**Background**

Teaching and research laboratories distil water and solvents from a boiling flask into an upright condenser that stands beside it. They need a U-shaped connecting tube to carry the vapour from the flask's neck to the top of the condenser. It is fitted, taken off and cleaned by hand, often daily.

**Goals**

- Liquid that forms beyond the tube's highest point runs on to the condenser, even with the flask's neck leaning by 5°.
- The passage is at least 15 mm wide throughout, for vapour and a flexible cleaning brush.
- The user can see vapour and drops on their way across.
- There are as few places as possible for leaks, or for grease to reach the distillate.

**Constraints**

- Both neighbours have upward-facing standard taper 24/40 sockets (ASTM E676): 24 mm at the mouth, 40 mm long, taper 1 in 10 on the diameter. Size 24 joint clips must hold both joints. The condenser's clamp adjusts in height, position and tilt.
- With everything upright, the condenser's 40 mm jacket must clear a heating mantle 250 mm across, centred under the flask's neck.
- The tube is stored in a tray 240 × 190 × 40 mm inside.
- Mass is at most 120 g, since small flasks carry it.
- A stuck joint takes up to 40 N to pull apart by hand.
- With only the flask joint made, the free end bears 8 N up or down.
- It works at atmospheric pressure or full vacuum, never overpressure.
- Vapour reaches 200 °C. The tube meets water, ethanol, acetone and dichloromethane, and is sterilised at 121 °C in an autoclave.
- About 2,000 are needed a year. It is middle-priced ware: cost matters, but not at the expense of a tight joint.

The designer's answer:

**What the brief asks of the shape**

Both sockets face up, so both ends of the tube point down and the passage must turn over between them. Four load cases follow.

- **Vacuum:** it draws each joint in with π/4 × 24² × 0.101 = 46 N.
- **Stuck joint:** 40 N along the joint's axis.
- **Free end:** 8 N up or down, with the other end held in the flask.
- **Heat:** 200 °C vapour meets a cold wall.

**Which way the liquid runs**

| Layout | Result |
|---|---|
| Level arm, two 90° bends | A 5° lean can send liquid back to the flask. Loses |
| Arm at 30° | With the same condenser leg the tube is 205 mm tall, not 163 mm, and its flask-side bend turns 120°, for fall that isn't needed. Loses |
| Two elbows with a joint in the arm | The angle can be set, but a third greased joint sits in the vapour path. Loses |
| One body, arm falling 15° | 10° of fall is left at a 5° lean. Chosen |

The bends therefore have included angles of 75° above the flask and 105° above the condenser. Both lie in one plane, so the tube stores flat.

**How far apart the legs stand**

The mantle and the condenser's jacket need 125 + 20 = 145 mm between axes. With the legs square to its long side, the tray allows 240 − 24 = 216 mm. I choose 182 mm, near the middle, which leaves 37 mm at the mantle and 34 mm in the tray.

**Tube size**

| Tube, outside × wall | Bore | Result |
|---|---|---|
| 18 × 1.8 mm | 14.4 mm | Too narrow |
| 24 × 1.8 mm | 20.4 mm | As wide as the joint, so no shoulder for the clip |
| 22 × 2.5 mm | 17.0 mm | About 134 g with the joints, too heavy |
| 22 × 1.8 mm | 18.4 mm | Chosen |

The chosen section has an area of 114 mm² and a section modulus of 534 mm³.

**Glass that stands the vapour**

The user must see inside, which rules out metal. I compare two glasses. I assume a 40 K difference through the wall when vapour first arrives. The stress is EαΔT / 2(1 − ν).

- Soda-lime glass: about 16 MPa.
- Borosilicate 3.3: 64,000 × 3.3 × 10⁻⁶ × 40 / 1.6 = 5.3 MPa.

I take 7 MPa as the working limit in tension, so it is borosilicate throughout. It also resists the listed solvents and the autoclave.

**Bends and legs**

The flask-side bend turns through 105°, the condenser-side bend through 75°. I take 1.5 tube diameters as the tightest radius for bending on a jig, which gives 33 mm on the centre line above the flask. Stretching thins the outside of that bend to about 1.8 / (1 + 10.1/33) = 1.4 mm. The other bend has room for 42 mm, which thins the wall less.

The bending jig needs about 2.5 diameters, 55 mm, of straight leg to hold. The flask-side bend takes up 43 mm of its leg, so a leg of 100 mm from tip to arm axis would leave 57 mm. That suits the jig, but gives the fingers only about 15 mm behind the shoulder when they free a stuck joint. I make this leg 124 mm and the condenser leg 113 mm, so that 81 mm of each is straight. That leaves about 39 mm behind either shoulder for the hand, which also steadies the tube by the condenser leg while the condenser is raised.

**The ground joints**

The socket fixes the taper: 24 mm down to 20 mm over 40 mm. Its half angle is 2.9°. With greased friction of 0.1, the friction angle is 5.7°, so the joint holds itself once wedged.

I could open out the tube's own ends to make the cones. But a 1.8 mm wall spread to 24.6 mm and ground back would be only about 1.3 mm thick where the joint wedges. A separate cone has 2.8 mm there. Its bore narrows from 18.4 to 17 mm at the tip, which keeps 1.5 mm of wall before the edges are broken.

Behind the taper, the outside steps down from 24 to 22 mm over 1.9 mm, root radius included. The joint clip bears on this shoulder, and the grinding tool runs out over it. A 2 mm radius eases the root.

**Materials and processes**

At 2,000 a year, bench and lathe work from drawn tube suits the volume, and a mould for the whole shape would not pay.

| Piece | Count | Material | Process | What it asks of the shape |
|---|---|---|---|---|
| Bent tube | 1 | Borosilicate glass 3.3 | Drawn tube, bent hot on a jig with slight air pressure inside, annealed | One plane, easy radii, straight legs to hold |
| Joint cone | 2 | Borosilicate glass 3.3 | Blank tooled on a glass lathe and annealed; taper ground last | Round section, no sharp inside corners, stem matched to the tube, a taper that stands proud |

Drawn tubing is bought in. Clips and grease belong to the user's other ware.

**Why the grinding comes last**

A straight tube can spin in the glass lathe; a bent one with legs 182 mm apart can't. So the cones go on first, while they are still unground blanks. Grinding after all flame work keeps the heat from distorting the finished tapers.

1. Cut and wash 298 mm of tube.
2. Tool and anneal two cone blanks, with 0.3 mm a side left for grinding.
3. Butt-fuse the blanks to the straight tube. The seams lie 46 mm from the tips.
4. Bend twice in one plane, with the blanks as handles, and set the legs parallel.
5. Anneal the whole and check it for strain under polarised light.
6. Grind both tapers in one holding and ring-gauge them. The stock corrects up to 0.3/40, or 0.4°, of tilt.
7. Leak-test a sample, sleeve the cones and pack.

**Check against the brief**

| Target | Verdict |
|---|---|
| Liquid runs on at a 5° lean | Met: 10° of fall, or 8° if the bend is also 2° out |
| Passage of 15 mm | 17 mm at the tips, the narrowest place as designed. Flattening in the bends to be tested with a ball |
| Vapour and drops visible | Met between the joints; the ground bands are frosted |
| Few leaks, little grease | Met: only the two greased joints the sockets require, and two fused seams. Surplus grease can still reach the sample, so it goes on the upper half of each cone only |
| 24/40 sockets | Met in the nominal sizes; each taper is ring-gauged |
| Size 24 clips | 1 mm step a side; hold to be tested |
| Clear of the mantle | Met: 37 mm |
| Tray of 240 × 190 × 40 mm | Met: 206 × 163 mm, and 24 mm thick |
| 120 g | Met: 76 g of tube and two cones of 13.7 g make 103 g |
| 40 N to free a joint | Met by the glass at both joints, only with the hand on the same leg: 40/114 = 0.35 MPa. The grip isn't shown: the fingers have 124 − 43 − 42 = 39 mm at the flask and the same at the condenser; freeing either joint in gloves is to be tested. Missed at either joint if the tube is held across the span |
| 8 N at the free end | To be tested: 8 × 182/534 = 2.7 MPa in straight tube, and an estimated 5.5 MPa in the tight bend |
| Full vacuum | 0.1 × 22 / (2 × 1.4) = 0.8 MPa of compression at the thinnest wall if round; the bends to be tested |
| 200 °C vapour | Glass suitable; sudden heating to be tested |
| Solvents and autoclave | Met by the glass, with the joints apart in the autoclave |
| Middle price | Not costed; tube, lathe work, bending and grinding to be priced before release |

**Where it can break**

The arm must not be used as a wrench. 40 N across the span gives 40 × 182/534 = 13.6 MPa in straight tube, and roughly double in the tight bend. A 2.5 mm wall would still see 10.8 MPa before the bend's effect, so thicker glass is no cure. The limit of 10 N across the span stays open: I tell users to hold the leg next to the joint, but the buyer must still be asked whether that will do. Users who find too little room there may pull by the arm and break the glass in their hands, so the flask side has 39 mm of straight glass for the fingers, as on the condenser side. Before release, gloved users must show that they can free joints stuck to 40 N by either leg.

The tapers also allow no tilt or error in spacing. The condenser must be brought up to the tube with its clamp loose, or the bends take the strain.

design.py (build123d, millimetres) builds the pieces and their assembly, and ends with product, the parts list, where each made piece names the folder of its shop programs. Its other words: bodies: what moves as one, the first standing still; joins: how the copies of a body hold; order: each copy with the way it comes from, and how far; tube: a soft hose that may be pinched shut; yearly: how many are made in a year; spec: the ratings, loads, sizes and flows of such a product.

FILE: design.py
from math import radians, tan

from build123d import *


GLASS = "borosilicate glass 3.3"

# Drawn tube
TUBE_D = 22
WALL = 1.8  # medium-wall stock
BORE = TUBE_D - 2 * WALL

# Joint cone: standard taper 24/40 (ASTM E676), 1 in 10 on the diameter
CONE_D = 24
CONE_L = 40
TAPER = 0.1
TIP_D = CONE_D - TAPER * CONE_L
TIP_BORE = 17
TIP_CHAMFER = 0.5
LIP_R = 0.3  # fire-polished edge of the bore
SHOULDER_L = 1.2  # a size 24 joint clip bears on this shoulder
ROOT_R = 2
SEAM = 46  # from the tip to the butt seam, which is fused while the cone is still an unground blank

# Centre line: parallel legs, and an arm that drains from the flask (inlet) to the condenser (outlet)
SPAN = 182
SLOPE = 15
OUTLET_LEG = 113  # legs run from the tip to the arm's axis
INLET_LEG = 124  # leaves the fingers as much straight glass as the outlet leg
OUTLET_R = 42
INLET_R = 1.5 * TUBE_D
RISE = SPAN * tan(radians(SLOPE))
INLET_TIP = OUTLET_LEG + RISE - INLET_LEG

LEAN = 0.71
ON_BENCH = Location((0, CONE_L, CONE_D / 2), (SPAN, INLET_TIP, 0), -LEAN) * Pos(0, -CONE_L, 0)


def make_bent_tube():
    """The sloping arm with both bends and legs, from seam to seam."""
    # The wall is drawn even; bending thins it to about 1.4 on the outside of the tight bend
    with BuildPart() as tube:
        with BuildLine() as centre_line:
            FilletPolyline((0, SEAM), (0, OUTLET_LEG), (SPAN, OUTLET_LEG + RISE), (SPAN, INLET_TIP + SEAM),
                           radius=(OUTLET_R, INLET_R))
        with BuildSketch(Plane.XZ.offset(-SEAM)):
            Circle(TUBE_D / 2)
            Circle(BORE / 2, mode=Mode.SUBTRACT)
        sweep(path=centre_line.wire())
    return tube.part


def make_joint_cone():
    """A hollow male joint, standing on its tip."""
    tip, lip, root = (TIP_D / 2, 0), (TIP_BORE / 2, 0), (TUBE_D / 2, CONE_L + SHOULDER_L)
    with BuildPart() as cone:
        with BuildSketch(Plane.XZ) as section:
            Polygon(lip, tip, (CONE_D / 2, CONE_L), root, (TUBE_D / 2, SEAM), (BORE / 2, SEAM), (BORE / 2, CONE_L), align=None)
            chamfer(section.vertices().sort_by_distance(tip)[0], TIP_CHAMFER)
            fillet(section.vertices().sort_by_distance(lip)[0], LIP_R)
            fillet(section.vertices().sort_by_distance(root)[0], ROOT_R)
        revolve(axis=Axis.Z)
    return cone.part


if __name__ == "__main__":
    joint_cone = make_joint_cone()
    assembly = Compound(children=[
        ON_BENCH * make_bent_tube(),  # Bent tube-1
        ON_BENCH * Location((SPAN, INLET_TIP, 0), (-90, 0, 0)) * joint_cone,  # Joint cone-1
        ON_BENCH * Location((0, 0, 0), (-90, 0, 0)) * joint_cone,  # Joint cone-2
    ])


def spot(x, y):
    return [round(v, 1) for v in (ON_BENCH * Pos(x, y)).position]


COPIES = ["Bent tube-1", "Joint cone-1", "Joint cone-2"]
GRIP = CONE_L + 21  # fingers hold a leg midway between its shoulder and its bend
INLET_GRIP, ARM_GRIP = spot(SPAN, INLET_TIP + GRIP), spot(SPAN / 2, OUTLET_LEG + RISE / 2)
OUTLET_JOINT, INLET_JOINT = spot(0, CONE_L / 2), spot(SPAN, INLET_TIP + CONE_L / 2)
WEIGHT = 1.01
CONDENSER_WEIGHT = 2.5  # a 300 mm Liebig condenser, drained
SEATING = 8  # the hand sets it
BREAKAWAY = 15  # after vacuum has seated the joint with 46 N, friction 0.1
JOINT = {"mate": "NS 24/40 socket", "from": 0, "to": CONE_L, "by": ["taper friction", "grease", "weight"],
         "source": "estimated from usual hand forces and taper friction"}
AT_FLASK = {**JOINT, "grip": "Bent tube-1", "at": INLET_GRIP, "hold": "flask"}
AT_CONDENSER = {**JOINT, "grip": "condenser", "at": OUTLET_JOINT, "hold": "Bent tube-1"}  # the tube is held by its outlet leg


def seat(weight):
    """The hand's force while a joint closes; the moving ware's weight is negative where it goes down."""
    return [[0, weight], [CONE_L - 0.5, weight], [CONE_L, SEATING + weight]]


def free(weight):
    """The hand's force while a joint parts: breakaway, the drag of the grease, then the weight alone."""
    return [[0, 0], [0.1, BREAKAWAY + weight], [1, 1 + weight], [3, weight], [CONE_L, weight]]


product = {
    "name": "Glass connecting distilling tube, 24/40",
    "yearly": 2000,
    "pieces": {
        "Bent tube": {"folder": "bent_tube", "material": GLASS, "finish": "clear"},
        # Colourless glass: grinding frosts the taper only, and shoulder, stem and bore stay clear
        "Joint cone": {"folder": "joint_cone", "material": GLASS, "finish": "frosted translucent white"},
    },
    "bodies": {"tube": COPIES},
    # Two unground cone blanks are butt-fused to the straight tube in the glass lathe.
    # The whole is then bent and annealed, and the tapers are ground last, so that no flame follows the wheel
    "joins": [["Joint cone-1", "Bent tube-1", "weld"], ["Joint cone-2", "Bent tube-1", "weld"]],
    "order": [
        {"put": ["Bent tube-1"]},
        {"put": ["Joint cone-1"], "from": [0, -1, 0], "travel": 30},
        {"put": ["Joint cone-2"], "from": [0, -1, 0], "travel": 30},
    ],
    "spec": {
        "mates": [["Joint cone-1", "NS 24/40 cone"], ["Joint cone-2", "NS 24/40 cone"]],
        "wetted": COPIES,
        "meets": ["water", "ethanol", "acetone", "dichloromethane", "autoclave"],
        "range_c": [-20, 230],
        "bar": 1,  # from outside only, under full vacuum; it takes no overpressure
        "grams": 103,
        # A stiff joint is pulled apart with the other hand on the same leg: the arm is no lever, and bears only 10 N across the span
        "loads": [{"on": "Joint cone-1", "newtons": 40, "way": [0, -1, 0], "at": INLET_JOINT},
                  {"on": "Joint cone-2", "newtons": 40, "way": [0, -1, 0], "at": OUTLET_JOINT}],
        "flows": [{"of": "steam", "bar": 0, "in": spot(SPAN, INLET_TIP + 2), "out": spot(0, 2), "bore": 16}],
        "acts": [
            {"act": "lift", "mate": "bench", "from": 0, "to": 100, "grip": "Bent tube-1", "at": ARM_GRIP,
             "by": ["weight"], "curve": [[0, 0], [1, WEIGHT], [100, WEIGHT]], "source": "worked"},
            {"act": "ground joint: seat in the flask", **AT_FLASK, "curve": seat(-WEIGHT)},
            {"act": "twist to spread the grease", **AT_FLASK, "to": 30, "by": ["taper friction", "grease"],
             "curve": [[0, 0], [2, 150], [5, 100], [30, 100]]},  # degrees, N mm
            {"act": "ground joint: raise the condenser and seat it", **AT_CONDENSER, "curve": seat(CONDENSER_WEIGHT)},
            {"act": "ground joint: pull the condenser down and off", **AT_CONDENSER, "curve": free(-CONDENSER_WEIGHT)},
            {"act": "ground joint: pull from the flask", **AT_FLASK, "curve": free(WEIGHT)},
        ],
    },
}
